**Kick-off: 5 kW AC servo motor with absolute encoder**

Builders of machine tools and packing lines want a compact motor for one axis, bolted on by its flange and run from an amplifier in the cabinet. We expect to sell 12,000 a year.

**Performance**
- 5 kW at 2000 rpm (23.9 N m), 71.6 N m peak, 3000 rpm at reduced torque.
- The amplifier is three-phase, 200 V class, and gives 25 A continuous and 90 A peak.
- It reads a 22-bit absolute position by serial link, and its battery keeps the turn count.
- No brake.

**Interfaces**
- Flange 176 mm square; four M12 bolts on a 200 mm circle at 45 degrees; pilot 114.3 +0/-0.025, 3 mm high.
- Plain shaft 35 +0.010/0, 79 mm long, 75 usable, for a clamped hub.
- The customers' cables fit an MS3102A22-22P power receptacle and a CMV1-R10P signal receptacle, both plugged from above.

**Loads and life**
- The shaft's tip must carry 2058 N radially, and the shaft 980 N axially.
- A usual belt pulls 1000 N at the tip; the bearings must then last 20,000 h at 2000 rpm.

**Room and surroundings**
- At most 200 mm behind the mounting face, 160 mm above the axis with dust caps on, and 25 kg.
- IP67 with plugs on, except where the shaft leaves; the machine guards that side.
- Still air up to 40 °C, no fan. Class F insulation.
- A fitter must be able to change the encoder with the motor still on its machine.

**Cost and making**
- Factory cost below 450 dollars.
- We are a motor maker with one assembly line. We have no labour for winding by hand.
- Longer motors with the same flange will follow, and we can't pay for a new set of large tools for each length.

# The design

The rating gives 5000 / 209.4 = 23.9 N m continuously, and three times that in bursts. The belt decides the bearings, still air decides how hard the copper may work, and 200 mm behind the face asks for short coil ends.

**Fitting the torque into 200 mm**

I choose a rotor of surface magnets, 114.5 mm over its band and 75 mm long. Rated torque asks for a shear in the air gap of 23.9 / (2 x 0.000772 m3) = 15 kPa, and the peak for 46 kPa. That is usual for a motor without a fan, but its heat needs a path through the flange, as the check below shows.

Distributed coils would give a smoother field, but with ten poles each must span about 41 mm at mid-slot. As free arcs their ends rise 21 mm to mid-bundle, against 12 for coils round single 14 mm teeth, and the phases must also cross one another. That costs length at both ends. So I take twelve teeth with one coil each. This pairing cogs 60 times a turn, every 6 degrees, so the two rows of magnets stand 3 degrees apart. The poles on the rotor sheet sit half of that off the keying tongue, so one die serves both rows: the second stack is turned over.

The amplifier's voltage settles the turns. Two coils of 38 turns in series, two such pairs in parallel, and an estimated 0.84 T in the gap give 4.44 x 167 Hz x 76 x 0.933 x 1.45 mWb = 76 V a phase at 2000 rpm. At 3000 rpm that is 114 V, against the 115 V that 200 V leaves each phase. Forty turns would exceed it. Rated current is 5000 / (3 x 76) = 22 A, or 11 A in each 1.5 mm wire, 6.2 A/mm2. I estimate 79 A at peak torque.

Nobody winds by hand here, and a closed core leaves a nozzle only about 3.5 mm between tooth tips. I stamp each 0.5 mm sheet as a chain of twelve segments on thin hinges. Opened out, it leaves about 16 mm between the tips. It is wound, rolled shut and welded at its one seam.

**A housing that can grow longer**

One casting for flange and frame saves a joint, but 1 degree of draft over 90 mm leans 1.6 mm a side, all to be bored away, and each longer motor needs a new die. I put a sawn extrusion of 6063-T6 between two A380 die castings. Only its cut length changes, which serves the cost aim too. Its section is a 174 mm drum with four lugs 113 mm wide; the drum stands 13 mm from each M12 bolt's axis.

The frame is shrunk onto the core with 0.25 mm of interference. At 20 °C that stretches it to 0.25 / 166 x 70,000 = 105 MPa on average, and I estimate 126 in its thin places. At 120 °C, aluminium has outgrown steel by 0.19 mm and 0.06 mm is left. The 4 mm wall then presses with about 1.2 MPa, which at a friction of 0.15 holds some 500 N m against 71.6.

**The belt's pull**

The tip stands 91 mm ahead of the front bearing's middle, and the bearings are 111.5 mm apart. At 2058 N the front one carries 2058 x 202.5 / 111.5 = 3740 N and the rear one 1680 N. I take a 6208 in front and a 6207 behind. At the usual 1000 N, the 6208 (29.1 kN) carries 1816 N and lasts about 34,000 h at 2000 rpm.

The shaft is C45, quenched and tempered, with ground seats. Its weakest section is the grinding relief at the end of the customer's 75 mm: 2058 x 75 / 4068 mm3 = 38 MPa in bending. Even a notch factor of 4 makes that only 152, against the 250 MPa or so that this steel bears in rotating bending at this size.

The front bearing locates the shaft. A rearward push goes through a circlip to the inner ring, then to a steel retainer on four M4 screws, 245 N each. The rear bearing slides under a wave spring, because over 80 K the housing outgrows the shaft by about 0.1 mm between bearings.

The magnets are bonded and wrapped in 0.25 mm of glass-fibre band. If all the adhesive failed at 3000 rpm, each magnet would pull with about 140 N and the band would see about 24 MPa. The running gap over it is 0.75 mm.

**Joining 24 wire ends**

Loose wires would need sorting and tying by hand. Instead a moulded ring locates all 24 coil ends, and stamped copper carries the current: three phase bars, one star bar and six links, all 0.8 mm thick. Silicone sheets part the layers, and bare conductors keep 2.5 mm of creepage. The eyes are 1.8 mm for a stripped 1.5 mm wire, which leaves 0.15 mm a side for solder. A 2.4 mm mouth coined into each leads the wire in. Insulators, ring and lead guide are glass-filled PPS for the winding's heat; the slot liners are a class F laminate with a PET core.

**An encoder that comes off whole**

A disc on the motor's shaft is shorter and cheaper. But the fixed grating stands only 0.3 mm from the disc, and the shaft's end moves by about 0.1 mm as the motor warms. Changing it would also open the motor. I give the encoder its own base, two 688 bearings and a spindle, driven through a sliding-cross coupling of acetal whose ribs take up the backlash. Tangs and slots mate one way only, and the base's 4.5 mm spigot centres before they meet. Four M4 screws, reachable through notches in the closed cover, release the unit.

The glass disc has 1024 lines. A bought interpolator splits each into 13 bits, which makes 23 bits a turn. A magnet on the spindle's end drives the turn counter, which lives on the amplifier's battery when the 5 V is off.

**Leads and water**

Three 5.5 mm2 leads go from the bars round the rear bearing's hub, with slack to lift the receptacle, then through a window in the bracket into the connector box. The earth lead is screwed to the bracket. The signal harness makes one turn over the board, so the cover can be held aside.

O-rings close both ends of the frame, the encoder's base and its cover. Flat NBR gaskets lie under the box and both receptacles. The retainer's screws are set in sealant. The shaft leaves through a plain 0.5 mm gap: a lip seal would add drag and wear on a side that the machine guards.

**Putting it together**

The stator is wound, connected and varnished, and the frame, heated to 150 °C, is shrunk on. Rotor, bearings and flange form a second group. The retainer is then hidden behind the flange, so a dowel lines up its threads. A fixture guides this group into the stator against the magnets' pull. Bracket, box, slider and the finished encoder follow, and the encoder stores its angle to the rotor's poles.

**Check against the brief**

- 5 kW at 2000 rpm: 22 A against 25 by calculation. The hot copper then makes 12 x 0.118 ohm x 11 x 11 = 171 W, but at 80 K above still air the housing's 0.13 m2 sheds only about 150. The rest, and the iron's heat, must leave through the flange: the machine plate this takes must be worked out and put on the customers' dimension sheet; winding temperature to be tested.
- 71.6 N m peak: estimated at 79 A against 90; to be tested. The receptacle's pins are rated 46 A, so peaks must be short; their longest time and duty are still to be worked out and set in the amplifier.
- 3000 rpm: 114 V against 115 before any current flows, so the amplifier must weaken the field to give torque there; to be tested. That 1 V rests on the estimated 0.84 T, and the amplifier's maker must still confirm that it can weaken the field.
- 22-bit position: 23 bits of resolution; accuracy, and the turn count on battery, to be tested. The interpolator and the turn counter are not drawn on the board, and its circuit still needs checking against data sheets.
- Interfaces: met, with the sizes and receptacles given, except for the shaft's usable length: the last 1.1 mm of its 75 is the grinding relief, where a hub doesn't grip, so 73.9 mm is left. Before release the step behind the relief must move 1.1 mm toward the flange, and the customers' dimension sheet must stop every hub at 75 mm, because one pushed against the step could then rub on the flange. The model still has the step at 75 mm and lacks the limit on hubs.
- 2058 N and 980 N: met by the shaft and the bearings; the flange casting is to be tested. Borne all the time at 2000 rpm, 2058 N wears out the 6208 in about 3900 h.
- 20,000 h at 1000 N: met for fatigue, about 34,000 h; the life of the bearings' grease at running temperature is to be tested.
- Room: met, 178.7 mm behind the face with its label and 142.4 mm above the axis with caps.
- Mass: met, under 20 kg against 25: about 8 in the sheets, 4 in shaft and winding, 3 in frame and castings, 3 in the rest.
- IP67 and class F: to be tested. There is no thermistor in the winding, so overload protection rests on the amplifier.
- No brake, no fan: met. Without power the shaft turns freely, so a hanging load needs its own brake.
- Encoder change on the machine: met, but the new unit must learn the rotor's angle. How a fitter does that with the load attached is open, and needs a written procedure.
- No winding by hand: met, by the hinged core.
- Longer motors: met; no casting depends on the length.
- 450 dollars: not costed. Parts, tools and the one line's minutes per motor must be worked out for 12,000 a year before release. The extruded frame, the hinged core and the single rotor die serve it.

design.py (build123d, millimetres) builds the pieces and their assembly, and ends with product, the parts list, where each made piece names the folder of its shop programs. Its other words: bodies: what moves as one, the first standing still; joins: how the copies of a body hold; joints: a tree, each at 0 in the pose drawn; cables: drawn only; order: each copy with the way it comes from, and how far; show: about six seconds of the product at work; stands: false if it is held, hung or bolted down; mounted: what a wall, door or bench holds; part_of: the larger machine; in_place: wound, tied or threaded where it sits; carries: the load of its use; yearly: how many are made in a year; spec: the ratings, loads, sizes and flows of such a product; drives: what moves each axis; tools: tool points with their payload. Part 1 of 3:

FILE: design.py
"""AC servo motor, 5 kW at 2000 rpm: 176 mm flange, twelve slots, ten poles, absolute encoder."""

import functools
import math

from build123d import *


# Round pieces have z along the shaft, toward the encoder, and y up. Names in _Z are distances behind the flange face.

# Mounting face: flange for four M12 bolts, pilot 114.3 0/-0.025, shaft 35 +0.010/0
FLANGE, FLANGE_CORNERS, FLANGE_T, FLANGE_SEAT, SEAT_BLEND = 176, 230, 18, 2, 0.8
MOUNT_PCD, MOUNT_HOLE, MOUNT_ANGLE = 200, 13.5, 45
PILOT_D, PILOT_H, PILOT_BORE = 114.3, 3, 105
SHAFT_D, SHAFT_OUT, SHAFT_USABLE = 35, 79, 75
AXIS_HEIGHT = FLANGE / 2

# Shop allowances
STOCK, LEAD_IN, EDGE_BREAK, SLIP = 0.5, 0.5, 0.3, 0.04
DRAFT, CORE_DRAFT, DRILL_POINT = 1, 2, 140
PITCH = {2.5: 0.45, 3: 0.5, 4: 0.7, 5: 0.8, 8: 1.25}
TAP_DRILL = {2.5: 2.05, 3: 2.5, 4: 3.3, 5: 4.2, 8: 6.8}
CLEARANCE = {2.2: 2.4, 2.5: 2.7, 3: 3.4, 4: 4.5, 5: 5.5, 8: 9}
SPRING_WASHER = {3: (5.6, 1), 4: (7, 1.2), 5: (8.8, 1.6), 8: (12.7, 2)}  # DIN 7980: outside, thickness
CORD, CORD_GROOVE, CORD_DEPTH = 1.5, 2, 1.15  # O-rings
GASKET_T, GASKET_GAP = 0.5, 0.4
LABEL_T = 0.2

# Frame
FRAME, LUG, FRAME_L, LUG_R = 174, 113, 90, 2
FRAME_Z = FLANGE_T + FLANGE_SEAT
SIDE_GROOVE, SIDE_GROOVE_AT = 10.5, 35
TOP_GROOVE, TOP_GROOVE_AT, TOP_GROOVE_PITCH, TOP_GROOVES = 5, 13.5, 7.5, 4
FRONT_BORE, STATOR_BORE, REAR_BORE, SPIGOT_L, SPIGOT_GROOVE_AT = 164, 166, 166.5, 5.5, 1.8
TIE_PCD, TIE_ANGLE, TIE_THREAD = 186, 30, 17
DOWEL_D, DOWEL_SLIP, DOWEL_L, DOWEL_DEPTH, DOWEL_R, FRONT_DOWEL, REAR_DOWEL = 4, 4.1, 10, 5, 97, 58, 148

# Front flange
NOTCH_W, NOTCH_DEPTH, NOTCH_BACK = 20, 11, 8
FLANGE_WEB, FLANGE_ROOM_D, FLANGE_HUB_D, FLANGE_RECESS = 5, 158.5, 91, -1
NOSE_D, NOSE_H, SHAFT_GAP_D, CLIP_ROOM_D = 66, 2.8, 41, 58
RIB_W, RIBS, FLANGE_RIB_TOP = 4, 8, 9
POCKET_DEPTH, POCKET_W, POCKET_WALL, POCKET_BLEND, POCKET_SPANS = 15, 5.5, 2.8, 1.5, ((9, 33.5), (-48, -9))
POCKET_SLOTS = (((68, 52), (69, 56)), ((69, 56), (54, 67)), ((79, 61.5), (82.5, 70)), ((55.5, 77), (60, 81.5)), ((60, 81.5), (70, 82.5)))

# Bearings 6208ZZ and 6207ZZ: bore, inner ring's shoulder, outer ring's bore, outside, width
FRONT_BEARING, FRONT_BEARING_Z = (40, 52.6, 67.4, 80, 18), 3
REAR_BEARING, REAR_BEARING_Z = (35, 46.9, 60.1, 72, 17), 115
RETAINER_D, RETAINER_BORE, RETAINER_T, RETAINER_PCD, RETAINER_SEAT, RETAINER_SPOT = 104, 72, 6, 92, 6.2, 8
RETAINER_PILOT_D, RETAINER_PILOT_L = FRONT_BEARING[3] + 0.1, 2
GUIDE_L, GUIDE_HOLE, GUIDE_DEPTH, GUIDE_BOSS_D, GUIDE_ANGLE = 16, 4.3, 11, 9, 0  # the retainer's dowel, and its hole in the flange
COLLAR_Z = FRONT_BEARING_Z + FRONT_BEARING[4]
RETAINER_Z = COLLAR_Z - RETAINER_PILOT_L
HUB_FACE_Z = RETAINER_Z - 0.1  # the retainer nips the outer ring before it seats
CLIP_T, CLIP_GROOVE_W, FRONT_CLIP, ROTOR_CLIP = 1.75, 1.85, (37.5, 4.4), (45.5, 5)  # DIN 471, 40 and 48: groove, width of the back
WAVE, WAVE_GAP, WAVE_PRELOAD = (62, 71, 0.8, 4), 2.5, 0.2  # spring washer: bore, outside, thickness, waves

# Rear bracket
BRACKET_Z = FRAME_Z + FRAME_L
BRACKET_L, ENCODER_PAD, BRACKET_BLEND = 29.5, 0.5, 8
BRACKET_FLOOR, BRACKET_ROOM_D, BRACKET_HUB_D, BRACKET_HUB_AT = 25, 160.5, 82, 4
WAVE_SEAT = REAR_BEARING_Z + REAR_BEARING[4] + WAVE_GAP - BRACKET_Z
BRACKET_RIB_ANGLES, BRACKET_RIB_H = (15, 165, 245, 295), 2
LUG_WALL, LUG_SPANS, LUG_PIN_D, LUG_PIN_R, LUG_PIN_ANGLE = 2.5, ((24, 39.5), (-54, -24)), 5, 87, 36
BOX_PAD_Y = 88.5
WINDOW_W, WINDOW_FROM, WINDOW_TO, WINDOW_R = 28, 4, 23, 6
PAD_HOLLOWS = ((26, 9, 22, 8), (33, 12, 10.5, 10.5))  # place, width, length, depth
EARTH_R, EARTH_ANGLE, EARTH_SEAT, EARTH_THREAD = 48, 180, 18.2, 7
TERMINAL_D, TERMINAL_T, BARREL_D, BARREL_FROM, BARREL_TO, BARREL_ANGLE = 7.2, 1, 5.6, 5.4, 12.2, 80  # ring terminal 5.5-S4

# Stator; x runs along a tooth
CORE_Z, CORE_L, SHEET = 29, 75, 0.5
SHEETS = round(CORE_L / SHEET)
SHRINK_FIT = 0.25  # aluminium outgrows steel by 0.019 every 10 K: at 120 C, 0.06 is left, which holds over 500 N m
SLOTS, STATOR_D, STATOR_ID = 12, STATOR_BORE + SHRINK_FIT, 116
TOOTH_W, SLOT_BOTTOM, TIP_ROOT, TIP_W, TIP_SLOPE = 14, 72.7, 59.6, 27, 12
PEG_D, PEG_R, PEG_L = 3, 76.3, 3
JIG_NOTCH_W, JIG_NOTCH_R = 6, 81.5  # behind each tooth, for the winder's clamp and the jigs, and at the seam, for its weld
HINGE_W, HINGE_HOLE, JOINT_CUT, TONGUE_W, TONGUE_H = 0.6, 2, 0.02, 3, 1  # joints between the segments
HINGE_R = STATOR_D / 2 - HINGE_W - HINGE_HOLE / 2
LINER_T, LINER_FOOT, LINER_LIP, LINER_L = 0.3, 11.5, 6, CORE_L + 1.8
NOSE_RISE, CHEEK_T, OUTER_CHEEK, INNER_CHEEK = 1, 1.3, (36, 18), (27, 14)
WIRE, ENAMEL, WIRE_PITCH, FIRST_ROW, FIRST_LAYER = 1.5, 0.02, 1.56, 71.6, 8.07
LAYER_TURNS = (7, 7, 7, 7, 5, 5)
START_X, JOG_R, LEAD_TOP = 74.6, 2.5, 23.4
END_Y = -FIRST_LAYER - (len(LAYER_TURNS) - 1) * WIRE_PITCH
START_R, START_ANGLE = math.hypot(START_X, FIRST_LAYER), math.degrees(math.atan2(FIRST_LAYER, START_X))
END_R, END_ANGLE = math.hypot(FIRST_ROW, END_Y), math.degrees(math.atan2(END_Y, FIRST_ROW))
TOOTH_ANGLE = 360 / SLOTS
NOTCH_ANGLES = [*(k * TOOTH_ANGLE for k in range(SLOTS)), -TOOTH_ANGLE / 2]

# Connection ring, bars and leads
RING_Z = CORE_Z + CORE_L + OUTER_CHEEK[1]
RING_D, RING_BORE, RING_T, RIM_D, RIM_H = 156, 111, 1.2, 114, 4.4
RIM_BLEND, RIM_HEEL = RING_T / 2, 1.5 * RING_T  # radii inside and outside the corner of plate and rim
CREEPAGE = 2.5  # between any two bare conductors
FILM_T, FILM_ID, FILM_NOTCH = 0.25, 114.4, 4.6
BAR_T, BAR_W, LINK_W, TAB_W = 0.8, 6, 3, 4.6
RING_HOLE, EYE, EYE_MOUTH = 1.75, 1.8, 2.4  # the ring's holes locate the coil ends; a mouth coined under each eye leads its end in
BAR_R = FILM_ID / 2 + CREEPAGE + BAR_W / 2
LINK_R = BAR_R + BAR_W / 2 + CREEPAGE + LINK_W / 2
FILM_OD = 2 * (LINK_R + LINK_W / 2 + CREEPAGE)
EAR_R, EAR_W, EAR_ANGLE = 53, 8, 25
LID_T, LID_FEET, LID_FOOT_D, LID_FOOT_R, LID_FOOT_ANGLE, LID_PEG_D = 1.2, 6, 3, 75.6, 27, 2  # lead guide
FORK_ANGLE, FORK_L, FORK_H, FORK_T, FORK_GRIP = 24, 5, 3.6, 1.2, 0.2  # its forks, so far past the ears
PHASE_SPAN, PHASE_TEETH, STAR_TEETH = 5, (7, 11, 3), (1, 2, 5, 6, 9, 10)
LEAD_D, LEAD_Z, LANE_R, LANE_PITCH, EXIT_PITCH = 4, 130.9, 55.5, 4.5, 6

# Rotor
POLES, SKEW = 10, 3
CORE_SEAT_D, COLLAR_D, REAR_SHOULDER_D = 48, 52, 42
ROTOR_D, ROTOR_BORE, RIDGE_H = 106, 47.94, 1
MAGNET_T, MAGNET_EDGE, MAGNET_ARC, MAGNET_L = 4, 1.5, 31, 37
ROW_L, STACK_PLAY = CORE_L / 2, 0.6  # each of the two stacks may be 0.25 long or short: magnets and circlip leave room for it
BAND_T = 0.25
KEY_W, KEY_FLOOR, RELIEF, CENTRE_D = 8, 21.1, (1.1, 0.2), 7
BALANCE_D, BALANCE_T, BALANCE_BORE = 112, 3, 47.92
ROTOR_CLIP_Z, ROTOR_CLIP_EDGE = CORE_Z + CORE_L + BALANCE_T + STACK_PLAY, 3.8
SHAFT_END_Z = REAR_BEARING_Z + REAR_BEARING[4]

# Sliding-cross coupling
COUPLING_D, COUPLING_HEAD, TANG_W, TANG_H, SLIDER_L, END_PLAY = 18, 1.5, 4, 3.5, 8.6, 0.35
TANG_LEAD, SLOT_LEAD = 0.8, 0.5  # together they catch 8 degrees either way
TANG_BACK, SLOT_BACK = 3, 5.5  # tangs and slots end so far past the axis, and so mate one way only
SLOT_W = TANG_W + 0.2
CRUSH_GAP, CRUSH_R, CRUSH_AT = TANG_W - 0.05, 2, (-1.5, 7)  # two crush ribs on each flank bear on the tang, for no backlash
HUB_PIN_D, HUB_PIN_L, HUB_GRIP = 10, 8, 0.02
SLIDER_Z = SHAFT_END_Z + COUPLING_HEAD + END_PLAY

# Encoder; names in _AT are distances behind the bracket's pad
ENCODER_Z, LENGTH = BRACKET_Z + BRACKET_L + ENCODER_PAD, 178.5
ENCODER, ENCODER_CUT, BASE_T, COVER_FLANGE_T = 84, 14, 7, 7
ENCODER_PCD, BASE_SCREW_ANGLE, COVER_SCREW_ANGLE, BASE_THREAD = 92, 40, 55, 9.5
CUP_D, CUP_R, COVER_WALL, COVER_L = 78, 3, 2.5, LENGTH - ENCODER_Z - BASE_T
SIGNAL_BOSS_W, SIGNAL_BOSS_Y, BOSS_BLEND, COVER_BLEND, SCREW_NOTCH = 23, 41.8, 1.5, 1, 9.5
SIGHT_HOLE, SIGHT_HOLE_X, SIGHT_HOLE_Y, SIGHT_HOLE_DEPTH = (4.2, 3.4), 9, 30.5, 5
BASE_SPIGOT_D, BASE_SPIGOT_L, BASE_FLOOR, BASE_DISH_D, BASE_SEAL_D = 50, 4.5, 3, 71, 60
COVER_SPIGOT_L, COVER_GROOVE_AT, COVER_PIN_R, COVER_PIN_ANGLES = 4, 1, 42.7, (27, 49, 64)
SPINDLE_BEARING, SPINDLE_BEARING_AT = (8, 10.6, 13.4, 16, 5), 6.5  # 688ZZ
SPINDLE_SEAT_D = SPINDLE_BEARING[3] + 0.02  # the front ring is bonded in it, the rear one slides
SPACER_D, SPACER_BORE, SPACER_L = 15.9, 13, 2
SPINDLE_WAVE, SPINDLE_WAVE_GAP = (13, 15.8, 0.2, 3), 1
INNER_SPACER_BORE, INNER_SPACER_L = 8.1, SPACER_L + SPINDLE_WAVE_GAP
BASE_HUB_D, BASE_HUB_AT = 23, SPINDLE_BEARING_AT + 2 * SPINDLE_BEARING[4] + INNER_SPACER_L
SPINDLE_AT = SLIDER_Z + SLIDER_L + END_PLAY - ENCODER_Z
SPINDLE_SHOULDER_D, DISC_HUB_D, DISC_HUB_BORE = 10, 22, 7.98
DISC_D, DISC_BORE, DISC_T, DISC_AT, DISC_HUB_END = 44, 12, 1, 23.8, 25.3
DISC_BOSS_D = DISC_BORE - 0.3  # room to centre the disc by its tracks
TRACK_R, LED_AT, LED_BOSS_D, LED_BOSS_AT, LED_SEAT_D, LED_SLOT = 18, 14.5, 8.8, 18, 5.5, 2.5
LED_FLANGE, LED_CAN, LED_LENS = (5.4, 0.4), (4.7, 4.6), (4, 1.3)  # TO-46 with a lens: diameter and height of each
SENSOR, GRATING_T, COUNT_MAGNET, MAGNET_SEAT_D = (5, 5, 1.4), 0.5, (6, 2.5), 6.1
BOARD_D, BOARD_T, BOARD_AT, BOARD_FLAT = 66, 1.6, 27, 19
POST_R, POST_D, POST_ANGLES, POST_THREAD = 29, 6.5, (15, 165, 245), 6
BOARD_PIN_D, BOARD_PIN_L, BOARD_PIN_DEPTH, BOARD_PIN_HOLE, PIN_POST_D, PIN_ANGLES = 2, 6, 4, 2.05, 5, (205, 335)
SOCKET, SOCKET_Y, PLUG, PLUG_PITCH = (10.8, 4.1, 4.3), 16, (8.8, 5.7, 3.1), 1.25  # JST GH, six ways
LED_PADS, WIRE_D = ((-1.25, -29.5), (1.25, -29.5)), 0.8
HARNESS_R, HARNESS_PITCH, HARNESS_AT = 23.6, 0.85, 32.5

# Connector box and receptacles: MS3102A22-22P (MIL-DTL-5015, thread 1 3/8-18 UNEF) and CMV1-R10P
BOX, BOX_Z, BOX_H, BOX_R = 43.6, 114.8, 30.6, 2
BOX_Y = BOX_PAD_Y + GASKET_GAP
FEET_W, FEET_GAP, FOOT_T, FOOT_SEAT, FOOT_BLEND, FOOT_SPOT = 82, 42, 7, 6.5, 5, 12
BOX_SCREW_X, BOX_SCREW_AT, BOX_THREAD = 36, (5, 24.5), 9.5
BOX_ROOM, BOX_ROOM_CUT, BOX_FLOOR = 35, 7.7, 3
BOX_PINS = ((-16.5, 16.9, 4.5, 14), (17.3, 18.1, 3.8, 14))  # place, diameter, depth
POWER_FLANGE, POWER_FLANGE_T, POWER_HOLES, POWER_D, POWER_TOP, POWER_THREAD = 41.3, 2.5, 31.8, 34.9, 140.9, 7.5
POWER_Y = BOX_Y + BOX_H + GASKET_GAP
POWER_PINS, POWER_CUPS, POWER_BARREL = 11, 14, 31.7
SIGNAL_Z, SIGNAL_FLANGE, SIGNAL_FLANGE_T, SIGNAL_HOLES, SIGNAL_D, SIGNAL_TOP = 166.3, 22.5, 1.2, 16.6, 15, 50.9
SIGNAL_Y = SIGNAL_BOSS_Y + GASKET_GAP
SIGNAL_BORE, SIGNAL_CUPS, SIGNAL_PIN_PITCH, SIGNAL_PILOT = 12.5, 11, 2.4, 1.75
POWER_CAP, SIGNAL_CAP = (41.5, 37.5, 13.5, 1.5), (21, 17.4, 7.5, 1.5)  # rim, skirt, height, lid
CAP_DIMPLE, CAP_DIMPLE_DEPTH = 2, 0.3
CAP_GRIP = 0.2

# Labels, left blank
HOT_LABEL, HOT_LABEL_Z, KNOCK_LABEL, KNOCK_LABEL_Y, RATING_PLATE = 17, 65, (21, 17), -3, (27, 22)


def polar(radius, angle):
    return radius * math.cos(math.radians(angle)), radius * math.sin(math.radians(angle))


def lean(depth, angle=CORE_DRAFT):
    """How far a drafted wall leans over its depth."""
    return depth * math.tan(math.radians(angle))


def profile(points, plane=Plane.XZ):
    """A closed sketch through (u, v) or (u, v, corner radius)."""
    with BuildSketch(plane) as sketch:
        with BuildLine():
            Polyline([p[:2] for p in points], close=True)
        make_face()
        for u, v, radius in (p for p in points if len(p) > 2):
            fillet(sketch.vertices().sort_by_distance((u, v))[0], radius)
    return sketch.sketch


def ring_section(bore, outside, start, end, edge=0):
    """Half section of a plain ring, with its edges broken."""
    a, b = bore / 2, outside / 2
    if not edge:
        return profile([(a, start), (b, start), (b, end), (a, end)])
    return profile([(a + edge, start), (b - edge, start), (b, start + edge), (b, end - edge), (b - edge, end), (a + edge, end), (a, end - edge), (a, start + edge)])


def drilled_depth(size, thread):
    return round(thread + 3 * PITCH[size], 1)


@functools.cache
def blind_hole(drill, depth, size=0, length=0):
    """A drilled hole down from z = 0, tapped or reamed to size over length."""
    point = drill / 2 / math.tan(math.radians(DRILL_POINT / 2))
    mouth = [(size / 2, 0), (size / 2, -length), (drill / 2, -length)] if size else [(drill / 2, 0)]
    with BuildPart() as hole:
        revolve(profile([(0, 0), *mouth, (drill / 2, -depth), (0, -depth - point)]), Axis.Z)
    return hole.part


def tapped_hole(size, thread):
    return blind_hole(TAP_DRILL[size], drilled_depth(size, thread), size, thread)


def dowel_seat():
    return blind_hole(DOWEL_D - 0.2, DOWEL_DEPTH + 1, DOWEL_D, DOWEL_DEPTH + 0.3)


def dowel_hole():
    return blind_hole(DOWEL_SLIP, DOWEL_DEPTH + 1)


def spigot_cut(bore, face, way):
    """Half section of what is turned off a joint face and its spigot, with the O-ring's groove."""
    r, root = (bore - SLIP) / 2, bore / 2 - CORD_DEPTH
    steps = [(r, 0), (r, SPIGOT_GROOVE_AT), (root, SPIGOT_GROOVE_AT), (root, SPIGOT_GROOVE_AT + CORD_GROOVE), (r, SPIGOT_GROOVE_AT + CORD_GROOVE),
             (r, SPIGOT_L - LEAD_IN), (r - LEAD_IN, SPIGOT_L), (FLANGE, SPIGOT_L), (FLANGE, 0)]
    return profile([(u, face + way * v) for u, v in steps])


def body_outline(blend, plane=Plane.XY):
    """Section of the body: a drum with four lugs, which leave room for the mounting bolts."""
    h, a = FRAME / 2, LUG / 2
    with BuildSketch(plane) as outline:
        Circle(h - 0.01)
        Rectangle(FRAME, LUG)
        Rectangle(LUG, FRAME)
        fillet([v for v in outline.vertices() if math.hypot(v.X, v.Y) < h + 1], blend)
        fillet([v for v in outline.vertices() if math.hypot(v.X, v.Y) > math.hypot(h, a) - 0.1], LUG_R)
    return outline.sketch


def wedge_cores(radius, edge, spans, plane):
    """Cores between a circle and a square's sides; a span is a side's angle, and where along it the core starts and ends."""
    with BuildSketch(plane) as cores:
        for side, start, end in spans:
            with Locations(Rot(0, 0, side) * Pos(edge, start)):
                Rectangle(edge / 2, end - start, align=(Align.MAX, Align.MIN))
        Circle(radius, mode=Mode.SUBTRACT)
        fillet(cores.vertices(), 1.4)
    return cores.sketch


def encoder_outline(plane=Plane.XY):
    with BuildSketch(plane) as outline:
        Rectangle(ENCODER, ENCODER)
        chamfer(outline.vertices(), ENCODER_CUT)
        fillet(outline.vertices(), 2)
    return outline.sketch


# Housing


@functools.cache
def flange_casting():
    hub, seat = FLANGE_HUB_D / 2, FRONT_BEARING[3] / 2 - STOCK
    spigot, room, top = FRONT_BORE / 2 + STOCK, FLANGE_ROOM_D / 2, FRAME_Z + SPIGOT_L
    with BuildPart() as casting:
        with BuildSketch(Plane.XY.offset(FLANGE_T)) as plate:
            Rectangle(FLANGE, FLANGE)
            Circle(FLANGE_CORNERS / 2, mode=Mode.INTERSECT)
            fillet(plate.vertices(), 3)
        extrude(amount=-FLANGE_T - STOCK, taper=DRAFT)
        chamfer(casting.faces().sort_by(Axis.Z)[0].edges(), 1 + STOCK)
        extrude(body_outline(1, Plane.XY.offset(FLANGE_T)), amount=FLANGE_SEAT + STOCK, taper=CORE_DRAFT)
        fillet(casting.faces().filter_by(Plane.XY).group_by(Axis.Z)[1][0].inner_wires()[0].edges(), SEAT_BLEND)
        # Pilot, spigot, bearing hub and the room for the coil ends
        revolve(profile([(0, -PILOT_H), (PILOT_D / 2 + STOCK, -PILOT_H), (PILOT_D / 2 + STOCK + lean(PILOT_H), 0), (0, 0)]), Axis.Z)
        revolve(profile([(0, FRAME_Z), (spigot + lean(SPIGOT_L), FRAME_Z), (spigot, top), (0, top)]), Axis.Z)
        revolve(profile([(0, top), (room, top), (room - lean(top - FLANGE_WEB), FLANGE_WEB, 2), (hub + lean(RETAINER_Z - FLANGE_WEB), FLANGE_WEB, 2),
                         (hub, RETAINER_Z + STOCK), (seat, RETAINER_Z + STOCK), (seat - lean(FRONT_BEARING[4], 1.5), FRONT_BEARING_Z + STOCK, 0.8),
                         (RETAINER_BORE / 2, FRONT_BEARING_Z + STOCK), (RETAINER_BORE / 2 - 1.5, FRONT_BEARING_Z - 1), (CLIP_ROOM_D / 2, FRONT_BEARING_Z - 1),
                         (CLIP_ROOM_D / 2 - 1, FRONT_BEARING_Z - 3, 1), (SHAFT_GAP_D / 2 - STOCK, FRONT_BEARING_Z - 3), (SHAFT_GAP_D / 2 - 2 * STOCK, -NOSE_H),
                         (NOSE_D / 2, -NOSE_H), (NOSE_D / 2 + 1, FLANGE_RECESS, 1), (PILOT_BORE / 2 - 0.5, FLANGE_RECESS, 1), (PILOT_BORE / 2, -PILOT_H), (0, -PILOT_H)]),
                Axis.Z, mode=Mode.SUBTRACT)
        # Ribs on both faces and bosses for the retainer's screws and dowel
        with BuildSketch(Plane.XY.offset(FLANGE_WEB - 1)):
            with PolarLocations((hub + room) / 2, RIBS, 180 / RIBS):
                Rectangle(room - hub + 2, RIB_W + 0.5)
        extrude(amount=FLANGE_RIB_TOP - FLANGE_WEB + 1, taper=2 * CORE_DRAFT)
        with BuildSketch(Plane.XY.offset(FLANGE_RECESS + 1)):
            with PolarLocations((NOSE_D + PILOT_BORE) / 4, RIBS, 180 / RIBS):
                Rectangle((PILOT_BORE - NOSE_D) / 2 + 4, RIB_W)
        extrude(amount=-2.2, taper=4 * CORE_DRAFT)
        with BuildSketch(Plane.XY.offset(FLANGE_WEB - 1)):
            with PolarLocations(RETAINER_PCD / 2, 4, MOUNT_ANGLE):
                Circle(5.1)
            with Locations(polar(RETAINER_PCD / 2, GUIDE_ANGLE)):
                Circle(GUIDE_BOSS_D / 2)
        extrude(amount=RETAINER_Z + STOCK - FLANGE_WEB + 1, taper=CORE_DRAFT)
        with BuildSketch(Plane.XY.offset(RETAINER_Z + STOCK)):
            with Locations(polar(RETAINER_PCD / 2, GUIDE_ANGLE)):
                Circle(GUIDE_HOLE / 2 - 0.15)
        extrude(amount=-GUIDE_DEPTH, taper=1.5 * CORE_DRAFT, mode=Mode.SUBTRACT)
        # Notches for the frame screws
        tie_x, tie_y = polar(TIE_PCD / 2, TIE_ANGLE)
        with BuildSketch(Plane.XY.offset(-STOCK)):
            with PolarLocations(0, 4):
                with Locations((tie_x - NOTCH_BACK, tie_y)):
                    RectangleRounded(2 * NOTCH_W, NOTCH_W, NOTCH_BACK, align=(Align.MIN, Align.CENTER))
        extrude(amount=NOTCH_DEPTH + STOCK, taper=CORE_DRAFT, mode=Mode.SUBTRACT)
        # Pockets that keep the corners' walls even
        spans = [(90 * k, *span) for k in range(4) for span in POCKET_SPANS]
        extrude(wedge_cores(room + POCKET_WALL, FLANGE / 2 - POCKET_WALL, spans, Plane.XY.offset(-STOCK)), amount=POCKET_DEPTH + STOCK, taper=CORE_DRAFT, mode=Mode.SUBTRACT)
        with BuildSketch(Plane.XY.offset(-STOCK)) as slots:
            with PolarLocations(0, 4):
                for start, end in POCKET_SLOTS:
                    SlotCenterPoint((Vector(start) + Vector(end)) / 2, end, POCKET_W)
            on_arcs = slots.edges().filter_by(GeomType.CIRCLE).vertices()
            fillet([v for v in slots.vertices() if v not in on_arcs], POCKET_BLEND)
        extrude(amount=POCKET_DEPTH + STOCK, taper=1.5 * CORE_DRAFT, mode=Mode.SUBTRACT)
        with BuildSketch(Plane.XY.offset(FLANGE_RECESS)):
            with PolarLocations(RETAINER_PCD / 2, 4, MOUNT_ANGLE):
                Circle(RETAINER_SPOT / 2 - STOCK)
        extrude(amount=RETAINER_SEAT - FLANGE_RECESS - STOCK, taper=2 * CORE_DRAFT, mode=Mode.SUBTRACT)
        with BuildSketch(Plane.XY.offset(FLANGE_RECESS)):
            with PolarLocations(RETAINER_PCD / 2, 4, MOUNT_ANGLE):
                Circle(CLEARANCE[4] / 2)
        extrude(amount=POCKET_DEPTH, taper=1.5 * CORE_DRAFT, mode=Mode.SUBTRACT)
        with BuildSketch(Plane.XY.offset(-STOCK)):
            with PolarLocations(MOUNT_PCD / 2, 4, MOUNT_ANGLE):
                Circle(MOUNT_HOLE / 2 - 0.25)
        extrude(amount=FLANGE_T + STOCK, taper=CORE_DRAFT, mode=Mode.SUBTRACT)
    return casting.part


def face_mouths(flange):
    """Where pockets, bolt holes and notches open in the flange's mounting face."""
    face = flange.faces().filter_by(Plane.XY).filter_by_position(Axis.Z, -0.01, 0.01).sort_by(SortBy.AREA)[-1]
    seats = [polar(TIE_PCD / 2, TIE_ANGLE + 90 * k) for k in range(4)]
    notches = [Wire([edge for edge in face.outer_wire().edges() if (edge @ 0.5 - seat).length < 0.75 * NOTCH_W]) for seat in seats]
    return [*face.inner_wires().sort_by(SortBy.LENGTH)[:-1], *notches]


def make_front_flange():
    pilot, seat, gap = PILOT_D / 2 - 0.005, FRONT_BEARING[3] / 2, SHAFT_GAP_D / 2
    with BuildPart() as flange:
        add(flange_casting())
        revolve(profile([(pilot, 0), (FLANGE, 0), (FLANGE, -PILOT_H), (pilot - LEAD_IN, -PILOT_H), (pilot, LEAD_IN - PILOT_H)]), Axis.Z, mode=Mode.SUBTRACT)
        revolve(spigot_cut(FRONT_BORE, FRAME_Z, 1), Axis.Z, mode=Mode.SUBTRACT)
        # Seat of the front bearing and the narrow gap round the shaft
        revolve(profile([(0, -NOSE_H), (gap + EDGE_BREAK, -NOSE_H), (gap, EDGE_BREAK - NOSE_H), (gap, FRONT_BEARING_Z), (seat, FRONT_BEARING_Z, 0.4), (seat, HUB_FACE_Z - LEAD_IN),
                         (seat + LEAD_IN, HUB_FACE_Z), (RETAINER_D / 2 + 2, HUB_FACE_Z), (RETAINER_D / 2 + 2, RETAINER_Z + 1), (0, RETAINER_Z + 1)]), Axis.Z, mode=Mode.SUBTRACT)
        with Locations(Plane.XY.offset(FLANGE_T)):
            with PolarLocations(MOUNT_PCD / 2, 4, MOUNT_ANGLE):
                CounterSinkHole(MOUNT_HOLE / 2, MOUNT_HOLE / 2 + EDGE_BREAK, counter_sink_angle=90)
        with PolarLocations(TIE_PCD / 2, 4, TIE_ANGLE):
            Hole(CLEARANCE[8] / 2)
        with Locations(Plane.XY.offset(RETAINER_SEAT)):
            with PolarLocations(RETAINER_PCD / 2, 4, MOUNT_ANGLE):
                Hole(CLEARANCE[4] / 2)
                Cylinder(RETAINER_SPOT / 2, RETAINER_SEAT + PILOT_H, align=(Align.CENTER, Align.CENTER, Align.MAX), mode=Mode.SUBTRACT)
        with Locations((*polar(DOWEL_R, FRONT_DOWEL), FRAME_Z)):
            add(dowel_hole(), mode=Mode.SUBTRACT)
        with Locations((*polar(RETAINER_PCD / 2, GUIDE_ANGLE), HUB_FACE_Z)):
            add(blind_hole(GUIDE_HOLE, GUIDE_DEPTH), mode=Mode.SUBTRACT)
            Cone(GUIDE_HOLE / 2, GUIDE_HOLE / 2 + LEAD_IN, LEAD_IN, align=(Align.CENTER, Align.CENTER, Align.MAX), mode=Mode.SUBTRACT)
        # The mounting face's cut edges are broken
        chamfer([edge for mouth in face_mouths(flange.part) for edge in mouth.edges()], EDGE_BREAK)
    return flange.part


def frame_section():
    """The extrusion's outline; the underside repeats the top."""
    with BuildSketch() as grooves:
        with Locations([(0, side * SIDE_GROOVE_AT) for side in (1, -1)]):
            Rectangle(2 * FRAME, SIDE_GROOVE)
        with Locations([(side * (TOP_GROOVE_AT + k * TOP_GROOVE_PITCH), 0) for side in (1, -1) for k in range(TOP_GROOVES)]):
            Rectangle(TOP_GROOVE, 2 * FRAME)
        Circle(FRAME / 2 - 0.01, mode=Mode.SUBTRACT)
    with BuildSketch() as section:
        add(body_outline(1))
        add(grooves.sketch, mode=Mode.SUBTRACT)
    return section.sketch


def make_frame():
    front, stator, rear, step = FRONT_BORE / 2, STATOR_BORE / 2, REAR_BORE / 2, CORE_Z - FRAME_Z
    with BuildPart() as frame:
        extrude(frame_section(), amount=FRAME_L)
        # Seats of the flange, the stator and the bracket
        revolve(profile([(0, 0), (front + LEAD_IN, 0), (front, 2 * LEAD_IN), (front, step), (stator, step), (stator, step + CORE_L), (rear, FRAME_L - SPIGOT_L),
                         (rear, FRAME_L - 2 * LEAD_IN), (rear + LEAD_IN, FRAME_L), (0, FRAME_L)]), Axis.Z, mode=Mode.SUBTRACT)
        for end, turn, dowel in ((0, (180, 0, 0), FRONT_DOWEL), (FRAME_L, (0, 0, 0), REAR_DOWEL)):
            with Locations([(*polar(TIE_PCD / 2, TIE_ANGLE + 90 * k), end) for k in range(4)]):
                add(tapped_hole(8, TIE_THREAD), rotation=turn, mode=Mode.SUBTRACT)
            with Locations((*polar(DOWEL_R, dowel), end)):
                add(dowel_seat(), rotation=turn, mode=Mode.SUBTRACT)
    return frame.part


BOX_PAD = Plane((0, BOX_PAD_Y, 0), x_dir=(-1, 0, 0), z_dir=(0, 1, 0))
PAD_SCREWS = [(side * BOX_SCREW_X, at) for side in (1, -1) for at in BOX_SCREW_AT]


def lug_cores():
    """Hollows in the bracket's lugs, clear of the box's pad and the dowel"""
    tie, free = LUG_SPANS
    spans = [(0, *tie), (0, *free), (90, free[0], -FEET_W / 2 - 0.5), (180, *tie), (180, free[0] + 7, free[1]), (270, *tie), (270, *free)]
    with BuildPart() as cores:
        extrude(wedge_cores(REAR_BORE / 2 + 0.8, FRAME / 2 - LUG_WALL, spans, Plane.XY.offset(-STOCK)), amount=BRACKET_FLOOR + STOCK, taper=1.7)
        with BuildSketch(Plane.XY.offset(-STOCK)):
            with PolarLocations(LUG_PIN_R, 4, LUG_PIN_ANGLE):
                Circle(LUG_PIN_D / 2)
            with Locations(polar(LUG_PIN_R, 180 - LUG_PIN_ANGLE)):
                Circle(LUG_PIN_D / 2)
        extrude(amount=BRACKET_FLOOR - 2, taper=CORE_DRAFT)
    return cores.part


def pad_cores():
    """What a slide forms in the box's pad: the leads' window, two hollows, and starts for the screws"""
    face, middle = BOX_PAD.offset(2 * STOCK), (WINDOW_FROM + WINDOW_TO) / 2
    with BuildPart() as cores:
        with BuildSketch(face):
            with Locations((0, middle)):
                RectangleRounded(WINDOW_W + 1, WINDOW_TO - WINDOW_FROM + 1, WINDOW_R)
        extrude(amount=-14, taper=1.5 * CORE_DRAFT)
        for (x, width, length, depth) in PAD_HOLLOWS:
            with BuildSketch(face):
                with Locations([(side * x, BRACKET_L / 2) for side in (1, -1)]):
                    RectangleRounded(width, length, 2)
            extrude(amount=-depth, taper=2 * CORE_DRAFT)
        with BuildSketch(face):
            with Locations(PAD_SCREWS):
                Circle(TAP_DRILL[5] / 2 - 0.15)
        extrude(amount=-BOX_THREAD - 2, taper=1.5 * CORE_DRAFT)
    return cores.part


@functools.cache
def bracket_casting():
    hub, seat, room, spigot = BRACKET_HUB_D / 2, REAR_BEARING[3] / 2 - STOCK, BRACKET_ROOM_D / 2, REAR_BORE / 2 + STOCK
    back, box_back = BRACKET_L + ENCODER_PAD + STOCK, BOX_Z + BOX / 2 - BRACKET_Z
    with BuildPart() as casting:
        extrude(body_outline(BRACKET_BLEND, Plane.XY.offset(-STOCK)), amount=BRACKET_L + STOCK, taper=DRAFT)
        fillet(casting.faces().sort_by(Axis.Z)[-1].edges(), 0.8)
        # Pads for the connector box and the encoder
        for start, end, length in ((-FEET_W / 2, FEET_W / 2, box_back), (-FEET_W / 2, -FEET_GAP / 2, BRACKET_L), (FEET_GAP / 2, FEET_W / 2, BRACKET_L)):
            extrude(profile([(start, room), (end, room), (end, BOX_PAD_Y + 2 * STOCK), (start, BOX_PAD_Y + 2 * STOCK)], Plane.XY.offset(-STOCK)), amount=length + STOCK, taper=DRAFT)
        extrude(encoder_outline(Plane.XY.offset(BRACKET_L)), amount=back - BRACKET_L, taper=5 * CORE_DRAFT)
        # Spigot, bearing hub and the room for coil ends and leads
        revolve(profile([(0, 0), (spigot + lean(SPIGOT_L), 0), (spigot, -SPIGOT_L), (0, -SPIGOT_L)]), Axis.Z)
        revolve(profile([(0, -SPIGOT_L), (room, -SPIGOT_L), (room - lean(BRACKET_FLOOR + SPIGOT_L, 1.7), BRACKET_FLOOR, 1.5), (hub + lean(BRACKET_FLOOR - BRACKET_HUB_AT), BRACKET_FLOOR, 2),
                         (hub, BRACKET_HUB_AT - STOCK), (seat, BRACKET_HUB_AT - STOCK), (seat - lean(WAVE_SEAT - BRACKET_HUB_AT, 1.5), WAVE_SEAT - STOCK, 0.8),
                         (BASE_SPIGOT_D / 2 - STOCK, WAVE_SEAT - STOCK), (BASE_SPIGOT_D / 2 - 2 * STOCK, back), (0, back)]), Axis.Z, mode=Mode.SUBTRACT)
        # Ribs, bosses for the encoder's screws and the earth screw, cored lugs
        with BuildSketch(Plane.XY.offset(BRACKET_FLOOR + 1)):
            with Locations([Location(polar((hub + room) / 2, angle), angle) for angle in BRACKET_RIB_ANGLES]):
                Rectangle(room - hub + 2, RIB_W + 1)
        extrude(amount=-BRACKET_RIB_H - 1, taper=4 * CORE_DRAFT)
        with BuildSketch(Plane.XY.offset(BRACKET_FLOOR + 1)):
            with PolarLocations(ENCODER_PCD / 2 - 1.5, 4, BASE_SCREW_ANGLE):
                SlotOverall(12, 8.5)
        extrude(amount=-10, taper=1.5 * CORE_DRAFT)
        with BuildSketch(Plane.XY.offset(BRACKET_FLOOR + 1)):
            with Locations(Location(polar(EARTH_R - 2.5, EARTH_ANGLE), EARTH_ANGLE)):
                SlotOverall(15, 9)
        extrude(amount=EARTH_SEAT - BRACKET_FLOOR - 1, taper=1.5 * CORE_DRAFT)
        with BuildSketch(Plane.XY.offset(BRACKET_L)):
            with PolarLocations(TIE_PCD / 2, 4, TIE_ANGLE):
                Circle(CLEARANCE[8] / 2 - 0.2)
        extrude(amount=-BRACKET_L - STOCK, taper=1.7, mode=Mode.SUBTRACT)
        add(lug_cores(), mode=Mode.SUBTRACT)
        add(pad_cores(), mode=Mode.SUBTRACT)
    return casting.part


def make_rear_bracket():
    seat, bore, pad = REAR_BEARING[3] / 2 + 0.005, BASE_SPIGOT_D / 2, ENCODER_Z - BRACKET_Z
    with BuildPart() as bracket:
        add(bracket_casting())
        revolve(spigot_cut(REAR_BORE, 0, -1), Axis.Z, mode=Mode.SUBTRACT)
        # Sliding seat of the rear bearing, and the encoder's seat
        revolve(profile([(0, 0), (BRACKET_HUB_D / 2 + 1, 0), (BRACKET_HUB_D / 2 + 1, BRACKET_HUB_AT), (seat + LEAD_IN, BRACKET_HUB_AT), (seat, BRACKET_HUB_AT + LEAD_IN), (seat, WAVE_SEAT, 0.4),
                         (bore, WAVE_SEAT), (bore, pad - LEAD_IN), (bore + LEAD_IN, pad), (ENCODER, pad), (ENCODER, pad + 1), (0, pad + 1)]), Axis.Z, mode=Mode.SUBTRACT)
        with PolarLocations(TIE_PCD / 2, 4, TIE_ANGLE):
            Hole(CLEARANCE[8] / 2)
        with Locations(Plane.XY.offset(pad)):
            with PolarLocations(ENCODER_PCD / 2, 4, BASE_SCREW_ANGLE):
                add(tapped_hole(4, BASE_THREAD), mode=Mode.SUBTRACT)
        with Locations(polar(DOWEL_R, REAR_DOWEL)):
            add(dowel_hole(), rotation=(180, 0, 0), mode=Mode.SUBTRACT)
        with Locations((*polar(EARTH_R, EARTH_ANGLE), EARTH_SEAT)):
            add(tapped_hole(4, EARTH_THREAD), rotation=(180, 0, 0), mode=Mode.SUBTRACT)
        # Pad of the connector box
        with BuildSketch(BOX_PAD):
            Rectangle(FRAME, FRAME)
        extrude(amount=2, mode=Mode.SUBTRACT)
        with Locations(BOX_PAD):
            with Locations(PAD_SCREWS):
                add(tapped_hole(5, BOX_THREAD), mode=Mode.SUBTRACT)
    return bracket.part


# Connector box: z up, x toward the encoder, origin under the receptacle

FOOT_FRONT = BRACKET_Z - BOX_Z
FOOT_BACK = FOOT_FRONT + BRACKET_L
BOX_SCREWS = [(FOOT_FRONT + at, side * BOX_SCREW_X) for side in (1, -1) for at in BOX_SCREW_AT]


def foot_outline(plane=Plane.XY):
    half = [(FOOT_FRONT, FEET_W / 2, 1), (FOOT_BACK, FEET_W / 2, 1), (FOOT_BACK, FEET_GAP / 2, 1), (BOX / 2 - 0.3, FEET_GAP / 2 - 1, 1)]
    return profile([*half, *((x, -y, r) for x, y, r in reversed(half))][::-1], plane)


def box_window(plane=Plane.XY):
    with BuildSketch(plane) as window:
        with Locations((FOOT_FRONT + (WINDOW_FROM + WINDOW_TO) / 2, 0)):
            RectangleRounded(WINDOW_TO - WINDOW_FROM, WINDOW_W, WINDOW_R)
    return window.sketch


def box_cores():
    """The window in the box's floor, and hollows in its corners"""
    with BuildPart() as cores:
        extrude(box_window(Plane.XY.offset(-STOCK)), amount=2 * BOX_FLOOR, taper=2 * CORE_DRAFT)
        for x, y, diameter, depth in BOX_PINS:
            with BuildSketch(Plane.XY.offset(-STOCK)):
                with Locations((x, y), (x, -y)):
                    Circle(diameter / 2)
            extrude(amount=depth + STOCK, taper=1.5 * CORE_DRAFT)
    return cores.part


@functools.cache
def box_casting():
    base, wall = Plane.XY.offset(-STOCK), BOX / 2 - lean(FOOT_T + FOOT_BLEND, DRAFT)
    with BuildPart() as blend:
        with BuildSketch(Plane.XY.offset(FOOT_T - 1)):
            with Locations((FOOT_FRONT + 0.4, 0)):
                Rectangle(BOX / 2 - BOX_R - FOOT_FRONT - 0.4, 2 * (wall + FOOT_BLEND) + 2, align=(Align.MIN, Align.CENTER))
        extrude(amount=FOOT_BLEND + 1, taper=CORE_DRAFT)
        for side in (1, -1):
            cove = [(wall - 0.2, 2 * FOOT_T), (wall, FOOT_T, FOOT_BLEND), (FEET_W, FOOT_T), (FEET_W, 2 * FOOT_T)]
            extrude(profile([(side * p[0], *p[1:]) for p in cove], Plane.YZ), amount=BOX, both=True, mode=Mode.SUBTRACT)
    with BuildPart() as casting:
        with BuildSketch(base):
            RectangleRounded(BOX, BOX, BOX_R)
        extrude(amount=BOX_H + 2 * STOCK, taper=DRAFT)
        extrude(foot_outline(base), amount=FOOT_T + STOCK, taper=CORE_DRAFT)
        add(blend.part)
        # Room for the solder cups
        with BuildSketch(Plane.XY.offset(BOX_H + STOCK)) as room:
            Rectangle(BOX_ROOM, BOX_ROOM)
            chamfer(room.vertices(), BOX_ROOM_CUT)
            fillet(room.vertices(), 4)
        extrude(amount=BOX_FLOOR - BOX_H - STOCK, taper=CORE_DRAFT, mode=Mode.SUBTRACT)
        add(box_cores(), mode=Mode.SUBTRACT)
    return casting.part


def make_connector_box():
    with BuildPart() as box:
        add(box_casting())
        split(bisect_by=Plane.XY)
        split(bisect_by=Plane.XY.offset(BOX_H), keep=Keep.BOTTOM)
        with Locations([(x, y, FOOT_SEAT) for x, y in BOX_SCREWS]):
            Hole(CLEARANCE[5] / 2, FOOT_T)
            Cylinder(FOOT_SPOT / 2, 1, align=(Align.CENTER, Align.CENTER, Align.MIN), mode=Mode.SUBTRACT)
        with Locations(Plane.XY.offset(BOX_H)):
            with GridLocations(POWER_HOLES, POWER_HOLES, 2, 2):
                add(tapped_hole(3, POWER_THREAD), mode=Mode.SUBTRACT)
    return box.part


def make_box_gasket():
    with BuildPart() as gasket:
        extrude(foot_outline(), amount=GASKET_T)
        extrude(box_window(), amount=GASKET_T, mode=Mode.SUBTRACT)
        with Locations(BOX_SCREWS):
            Hole(CLEARANCE[5] / 2)
    return gasket.part


def square_gasket(side, bore, holes, hole):
    with BuildPart() as gasket:
        with BuildSketch():
            RectangleRounded(side, side, 2.5)
            Circle(bore / 2, mode=Mode.SUBTRACT)
            with GridLocations(holes, holes, 2, 2):
                Circle(hole / 2, mode=Mode.SUBTRACT)
        extrude(amount=GASKET_T)
    return gasket.part


def make_power_gasket():
    return square_gasket(POWER_FLANGE, BOX_ROOM, POWER_HOLES, 3.2)


def make_signal_gasket():
    return square_gasket(SIGNAL_FLANGE, SIGNAL_BORE, SIGNAL_HOLES, CLEARANCE[2.2])


def make_power_receptacle():
    r, top, thread = POWER_D / 2, POWER_TOP - POWER_Y, 25.4 / 18
    crests = [point for k in range(4) for point in ((r - 0.7, POWER_FLANGE_T + 0.8 + k * thread), (r, POWER_FLANGE_T + 0.8 + (k + 0.5) * thread))]
    with BuildPart() as receptacle:
        with BuildSketch():
            RectangleRounded(POWER_FLANGE, POWER_FLANGE, 4)
            with GridLocations(POWER_HOLES, POWER_HOLES, 2, 2):
                Circle(1.6, mode=Mode.SUBTRACT)
        extrude(amount=POWER_FLANGE_T)
        revolve(profile([(0, -8), (POWER_BARREL / 2, -8), (POWER_BARREL / 2, 0), (r - 0.7, 0), *crests, (r, top - 0.7), (r - 0.7, top), (r - 2.5, top), (r - 2.5, 4), (0, 4)]), Axis.Z)
        # Four size 8 pins with solder cups, and the shell's key
        with GridLocations(POWER_PINS, POWER_PINS, 2, 2):
            Cylinder(1.8, top - 2, align=(Align.CENTER, Align.CENTER, Align.MIN))
            Cylinder(2.8, POWER_CUPS, align=(Align.CENTER, Align.CENTER, Align.MAX))
        with Locations((2.8 - r, 0, 0)):
            Box(2, 2.4, top - 2, align=(Align.CENTER, Align.CENTER, Align.MIN))
    return receptacle.part


SIGNAL_PINS = [(row * SIGNAL_PIN_PITCH, (k - (count - 1) / 2) * SIGNAL_PIN_PITCH) for row, count in ((1, 3), (0, 4), (-1, 3)) for k in range(count)]


def make_signal_receptacle():
    r, top = SIGNAL_D / 2, SIGNAL_TOP - SIGNAL_Y
    with BuildPart() as receptacle:
        with BuildSketch() as plate:
            Rectangle(SIGNAL_FLANGE, SIGNAL_FLANGE)
            chamfer(plate.vertices(), 1.8)
            with GridLocations(SIGNAL_HOLES, SIGNAL_HOLES, 2, 2):
                Circle(CLEARANCE[2.2] / 2, mode=Mode.SUBTRACT)
        extrude(amount=SIGNAL_FLANGE_T)
        revolve(profile([(0, -8), (r - 2, -8), (r - 2, 0), (r, 0), (r, top - 0.4), (r - 0.4, top), (r - 1.2, top), (r - 1.2, 2), (0, 2)]), Axis.Z)
        with Locations([(x, y, -SIGNAL_CUPS) for x, y in SIGNAL_PINS]):
            Cylinder(0.5, SIGNAL_CUPS + top - 1.5, align=(Align.CENTER, Align.CENTER, Align.MIN))
    return receptacle.part


def dust_cap(rim, skirt, height, lid, shell):
    """Origin under the lid; the thin, tapered skirt stretches over the shell."""
    grip, depth = (shell - CAP_GRIP) / 2, height - lid
    with BuildPart() as cap:
        revolve(profile([(0, 0), (grip, 0), (grip + lean(depth, DRAFT), -depth), (skirt / 2 - lean(depth, DRAFT), -depth), (skirt / 2, 0, 0.4),
                         (rim / 2, 0), (rim / 2 - lean(lid), lid, 0.5), (CAP_DIMPLE / 2, lid), (CAP_DIMPLE / 4, lid - CAP_DIMPLE_DEPTH), (0, lid - CAP_DIMPLE_DEPTH)]), Axis.Z)
    return cap.part


def make_power_cap():
    return dust_cap(*POWER_CAP, POWER_D)


def make_signal_cap():
    return dust_cap(*SIGNAL_CAP, SIGNAL_D)


# Stator

TIP_END = TIP_ROOT - lean((TIP_W - TOOTH_W) / 2, TIP_SLOPE)


def slot_outline():
    """Corners of the slot between the teeth at 0 and 30 degrees; it opens into the bore."""
    side = [(STATOR_ID / 2 - 4, TIP_W / 2 - 0.5), (TIP_END, TIP_W / 2, 0.4), (TIP_ROOT, TOOTH_W / 2, 0.5), (SLOT_BOTTOM, TOOTH_W / 2, 0.5)]
    c, s = polar(1, TOOTH_ANGLE)
    other = [(c * x + s * y, s * x - c * y, *r) for x, y, *r in reversed(side)]
    return [*side, (SLOT_BOTTOM, lean(SLOT_BOTTOM, TOOTH_ANGLE / 2)), *other]


def notch_outline():
    half, out = JIG_NOTCH_W / 2, STATOR_D / 2 + 0.3
    return [(JIG_NOTCH_R, -half, 0.3), (out, -half), (out, half), (JIG_NOTCH_R, half, 0.3)]


def joint_lines():
    """Where the yoke is sheared between the segments: eleven times as far as a hinge's hole, and once right through, with a tongue and groove."""
    inner = SLOT_BOTTOM / polar(1, TOOTH_ANGLE / 2)[0]
    middle = (inner + JIG_NOTCH_R) / 2
    hinged = [(inner - 1, 0), (HINGE_R, 0)]
    seam = [(inner - 1, 0), (middle - TONGUE_W / 2, 0), (middle - TONGUE_W / 4, TONGUE_H), (middle + TONGUE_W / 4, TONGUE_H), (middle + TONGUE_W / 2, 0), (JIG_NOTCH_R + 0.3, 0)]
    return [[tuple(Vector(point).rotate(Axis.Z, (k - 0.5) * TOOTH_ANGLE))[:2] for point in (hinged if k else seam)] for k in range(SLOTS)]


def hinge_holes():
    return [polar(HINGE_R, (k - 0.5) * TOOTH_ANGLE) for k in range(1, SLOTS)]


def make_stator_lamination():
    """A chain of twelve T-shaped segments on thin hinges at the rim, drawn closed. Opened out straight, it leaves the winder's nozzle 16 between the tips and 9 between the coils."""
    with BuildPart() as lamination:
        with BuildSketch():
            Circle(STATOR_D / 2)
            Circle(STATOR_ID / 2, mode=Mode.SUBTRACT)
            with PolarLocations(0, SLOTS):
                add(profile(slot_outline(), Plane.XY), mode=Mode.SUBTRACT)
            with Locations([Rot(0, 0, angle) for angle in NOTCH_ANGLES]):
                add(profile(notch_outline(), Plane.XY), mode=Mode.SUBTRACT)
            with PolarLocations(PEG_R, SLOTS):
                Circle(PEG_D / 2, mode=Mode.SUBTRACT)
            with Locations(hinge_holes()):
                Circle(HINGE_HOLE / 2, mode=Mode.SUBTRACT)
            for line in joint_lines():
                other_edge = [tuple(Vector(point).rotate(Axis.Z, math.degrees(JOINT_CUT / HINGE_R)))[:2] for point in reversed(line)]
                add(profile([*line, *other_edge], Plane.XY), mode=Mode.SUBTRACT)
        extrude(amount=SHEET)
    return lamination.part

def make_slot_liner():
    """Film along one flank of a tooth, folded under the yoke and behind the tip; both ends reach into the end insulators."""
    t, flank, (dy, dx) = LINER_T, TOOTH_W / 2, polar(1, TIP_SLOPE)
    tip = (TIP_ROOT - LINER_LIP * dx, flank + LINER_LIP * dy)
    inner = TIP_ROOT + lean(t, 45 - TIP_SLOPE / 2)
    with BuildPart() as liner:
        extrude(profile([tip, (TIP_ROOT, flank, 2 * t), (SLOT_BOTTOM, flank, 2 * t), (SLOT_BOTTOM, flank + LINER_FOOT), (SLOT_BOTTOM - t, flank + LINER_FOOT),
                         (SLOT_BOTTOM - t, flank + t, t), (inner, flank + t, t), (tip[0] + t * dy, tip[1] + t * dx)], Plane.XY), amount=LINER_L / 2, both=True)
    return liner.part


COIL_INNER, COIL_OUTER = TIP_ROOT + LINER_T, SLOT_BOTTOM - LINER_T


def insulator_hollow():
    r = TOOTH_W / 2 + LINER_T - 1.5
    with BuildPart() as hollow:
        with BuildSketch(Plane.YZ.offset(COIL_INNER)):
            Circle(r)
        extrude(amount=COIL_OUTER - COIL_INNER)
        with BuildSketch():
            with Locations(((COIL_INNER + COIL_OUTER) / 2, 0)):
                Rectangle(COIL_OUTER - COIL_INNER - 0.4, 3 * r)
        extrude(amount=2 * r, taper=DRAFT, mode=Mode.INTERSECT)
    return hollow.part


def liner_rebates():
    """The slots on both sides of a tooth, carried on into its end insulator."""
    with BuildPart() as rebates:
        with BuildSketch():
            with Locations([(SLOT_BOTTOM, side * (TOOTH_W + OUTER_CHEEK[0] / 2) / 2) for side in (1, -1)]):
                Rectangle(SLOT_BOTTOM - STATOR_ID / 2, OUTER_CHEEK[0] / 2, align=(Align.MAX, Align.CENTER))
        extrude(amount=NOSE_RISE)
    return rebates.part


def make_end_insulator():
    """Sits on a tooth's end face: a round nose between two cheeks, located by a peg in the yoke."""
    nose = TOOTH_W / 2 + LINER_T
    with BuildPart() as insulator:
        with BuildSketch(Plane.YZ.offset(COIL_INNER - 0.5)):
            with Locations((0, NOSE_RISE)):
                Circle(nose)
            Rectangle(2 * nose, NOSE_RISE, align=(Align.CENTER, Align.MIN))
            split(bisect_by=Plane.XZ, keep=Keep.BOTTOM)
        extrude(amount=COIL_OUTER - COIL_INNER + 1)
        for x, (width, height) in ((COIL_INNER - CHEEK_T / 2, INNER_CHEEK), (COIL_OUTER + CHEEK_T / 2, OUTER_CHEEK)):
            with BuildSketch():
                with Locations((x, 0)):
                    Rectangle(CHEEK_T, width)
            extrude(amount=height, taper=0.6)
        # Slots for the coil's first lead
        for side in (1, -1):
            slot = [(side * FIRST_LAYER + u, v) for u, v in ((-1, 1.4), (1, 1.4), (1.4, OUTER_CHEEK[1]), (-1.4, OUTER_CHEEK[1]))]
            extrude(profile(slot, Plane.YZ.offset(COIL_OUTER)), amount=CHEEK_T, mode=Mode.SUBTRACT)
        with BuildSketch():
            with Locations(((COIL_OUTER + PEG_R + PEG_D) / 2 + 0.25, 0)):
                Rectangle(PEG_R + PEG_D - COIL_OUTER - 0.5, TOOTH_W - 2)
        extrude(amount=CHEEK_T, taper=CORE_DRAFT)
        revolve(profile([(PEG_R, 0), (PEG_R + (PEG_D - 0.1) / 2, 0), (PEG_R + (PEG_D - 0.1) / 2, 0.4 - PEG_L), (PEG_R + PEG_D / 2 - 0.4, -PEG_L), (PEG_R, -PEG_L)]), Axis((PEG_R, 0, 0), (0, 0, 1)))
        add(insulator_hollow(), mode=Mode.SUBTRACT)
        add(liner_rebates(), mode=Mode.SUBTRACT)
    return insulator.part


def coil_runs():
    """Where each straight run of the wire lies in the slots, in winding order."""
    runs, row = [], 0
    for layer, turns in enumerate(LAYER_TURNS):
        y, way = FIRST_LAYER + layer * WIRE_PITCH, (-1) ** layer
        for _ in range(turns):
            runs += [(FIRST_ROW - row * WIRE_PITCH, y), (FIRST_ROW - (row + way) * WIRE_PITCH, -y)]
            row += way
    return runs


def coil_path():
    """Centre line of the wire; z = 0 is the middle of the core, and both ends stand up at the rear."""
    end, top, runs = CORE_L / 2 + NOSE_RISE, CORE_L / 2 + LEAD_TOP, coil_runs()
    rise = math.sqrt((START_X - FIRST_ROW) * (4 * JOG_R - START_X + FIRST_ROW))
    with BuildLine() as path:
        edge = Line((START_X, FIRST_LAYER, top), (START_X, FIRST_LAYER, end + rise))
        edge = TangentArc(edge @ 1, ((START_X + FIRST_ROW) / 2, FIRST_LAYER, end + rise / 2), tangent=edge % 1)
        edge = TangentArc(edge @ 1, (FIRST_ROW, FIRST_LAYER, end), tangent=edge % 1)
        for k, (here, there) in enumerate(zip(runs, runs[1:])):
            z = end if k % 2 else -end
            Line((*here, -z), (*here, z))
            TangentArc((*here, z), (*there, z), tangent=(0, 0, z))
        Line((*runs[-1], -end), (*runs[-1], top))
    return path.wire()


def make_coil():
    """38 turns of enamelled wire in six layers."""
    with BuildPart() as coil:
        with BuildSketch(Plane.XY.offset(CORE_L / 2 + LEAD_TOP)):
            with Locations((START_X, FIRST_LAYER)):
                Circle(WIRE / 2 + ENAMEL)
        sweep(path=coil_path(), clean=False)
    return coil.part


def make_connection_ring():
    """Carries the bars behind the coils; the coil ends pass its holes, the bars' ears its rim."""
    with BuildPart() as ring:
        revolve(profile([(RING_BORE / 2, 0, RIM_HEEL), (RING_D / 2, 0), (RING_D / 2 - lean(RING_T), RING_T), (RIM_D / 2, RING_T, RIM_BLEND),
                         (RIM_D / 2 - lean(RIM_H, DRAFT), RING_T + RIM_H), (RING_BORE / 2 + lean(RING_T + RIM_H, DRAFT), RING_T + RIM_H)]), Axis.Z)
        for radius, angle in ((START_R, START_ANGLE), (END_R, END_ANGLE)):
            with PolarLocations(radius, SLOTS, angle):
                Hole(RING_HOLE / 2)
        with PolarLocations(LID_FOOT_R, len(PHASE_TEETH), LID_FOOT_ANGLE):
            Hole(LID_PEG_D / 2 + 0.1)
        with BuildSketch(Plane.XY.offset(RING_T + RIM_H)):
            with PolarLocations(RIM_D / 2, 3, PHASE_TEETH[0] * TOOTH_ANGLE + EAR_ANGLE):
                Rectangle(8, EAR_W + 1.5)
        extrude(amount=BAR_T - RIM_H, taper=CORE_DRAFT, mode=Mode.SUBTRACT)
    return ring.part


def bar_outline(teeth, ear=False):
    """An arc of copper with a tab out to the first lead of each of these teeth."""
    angles = [START_ANGLE + tooth * TOOTH_ANGLE for tooth in teeth]
    with BuildSketch() as bar:
        with BuildLine():
            arc = CenterArc((0, 0), BAR_R, angles[0], angles[-1] - angles[0])
        SlotArc(arc, BAR_W)
        with Locations([Location(polar((BAR_R + START_R) / 2, angle), angle) for angle in angles]):
            SlotCenterToCenter(START_R - BAR_R, TAB_W)
        if ear:
            with Locations(Location(polar((BAR_R + EAR_R) / 2 - 1, EAR_ANGLE), EAR_ANGLE)):
                RectangleRounded(BAR_R - EAR_R + 3, EAR_W, 1)
        with Locations([polar(START_R, angle) for angle in angles]):
            Circle(EYE / 2, mode=Mode.SUBTRACT)
    return bar.sketch


def eye_mouths(bar):
    """The eyes' edges on the side that faces the coils."""
    return [edge for eye in bar.faces().sort_by(Axis.Z)[0].inner_wires() for edge in eye.edges()]


def make_phase_bar():
    with BuildPart() as bar:
        extrude(bar_outline((0, PHASE_SPAN), ear=True), amount=BAR_T)
        chamfer(eye_mouths(bar.part), (EYE_MOUTH - EYE) / 2)
    return bar.part


def make_star_bar():
    with BuildPart() as bar:
        extrude(bar_outline(STAR_TEETH), amount=BAR_T)
        chamfer(eye_mouths(bar.part), (EYE_MOUTH - EYE) / 2)
    return bar.part


def make_coil_link():
    """Puts two neighbouring coils in series; it bows inward, clear of the lead that stands between its eyes."""
    root = LINK_R + (TAB_W - LINK_W) / 2 + 0.4
    with BuildPart() as link:
        with BuildSketch():
            with BuildLine():
                arc = CenterArc((0, 0), LINK_R, -TOOTH_ANGLE / 2, TOOTH_ANGLE)
            SlotArc(arc, LINK_W)
            with PolarLocations((root + END_R) / 2, 2, -TOOTH_ANGLE / 2, 2 * TOOTH_ANGLE):
                SlotCenterToCenter(END_R - root, TAB_W)
            with PolarLocations(END_R, 2, -TOOTH_ANGLE / 2, 2 * TOOTH_ANGLE):
                Circle(EYE / 2, mode=Mode.SUBTRACT)
        extrude(amount=BAR_T)
        chamfer(eye_mouths(link.part), (EYE_MOUTH - EYE) / 2)
    return link.part


def make_separator():
    """Stands out past bars and links by the creepage; its notches clock it, and leave the links' eyes free for the iron."""
    with BuildPart() as film:
        with BuildSketch():
            Circle(FILM_OD / 2)
            Circle(FILM_ID / 2, mode=Mode.SUBTRACT)
            with PolarLocations(END_R, SLOTS, END_ANGLE):
                Circle(FILM_NOTCH / 2, mode=Mode.SUBTRACT)
        extrude(amount=FILM_T)
    return film.part
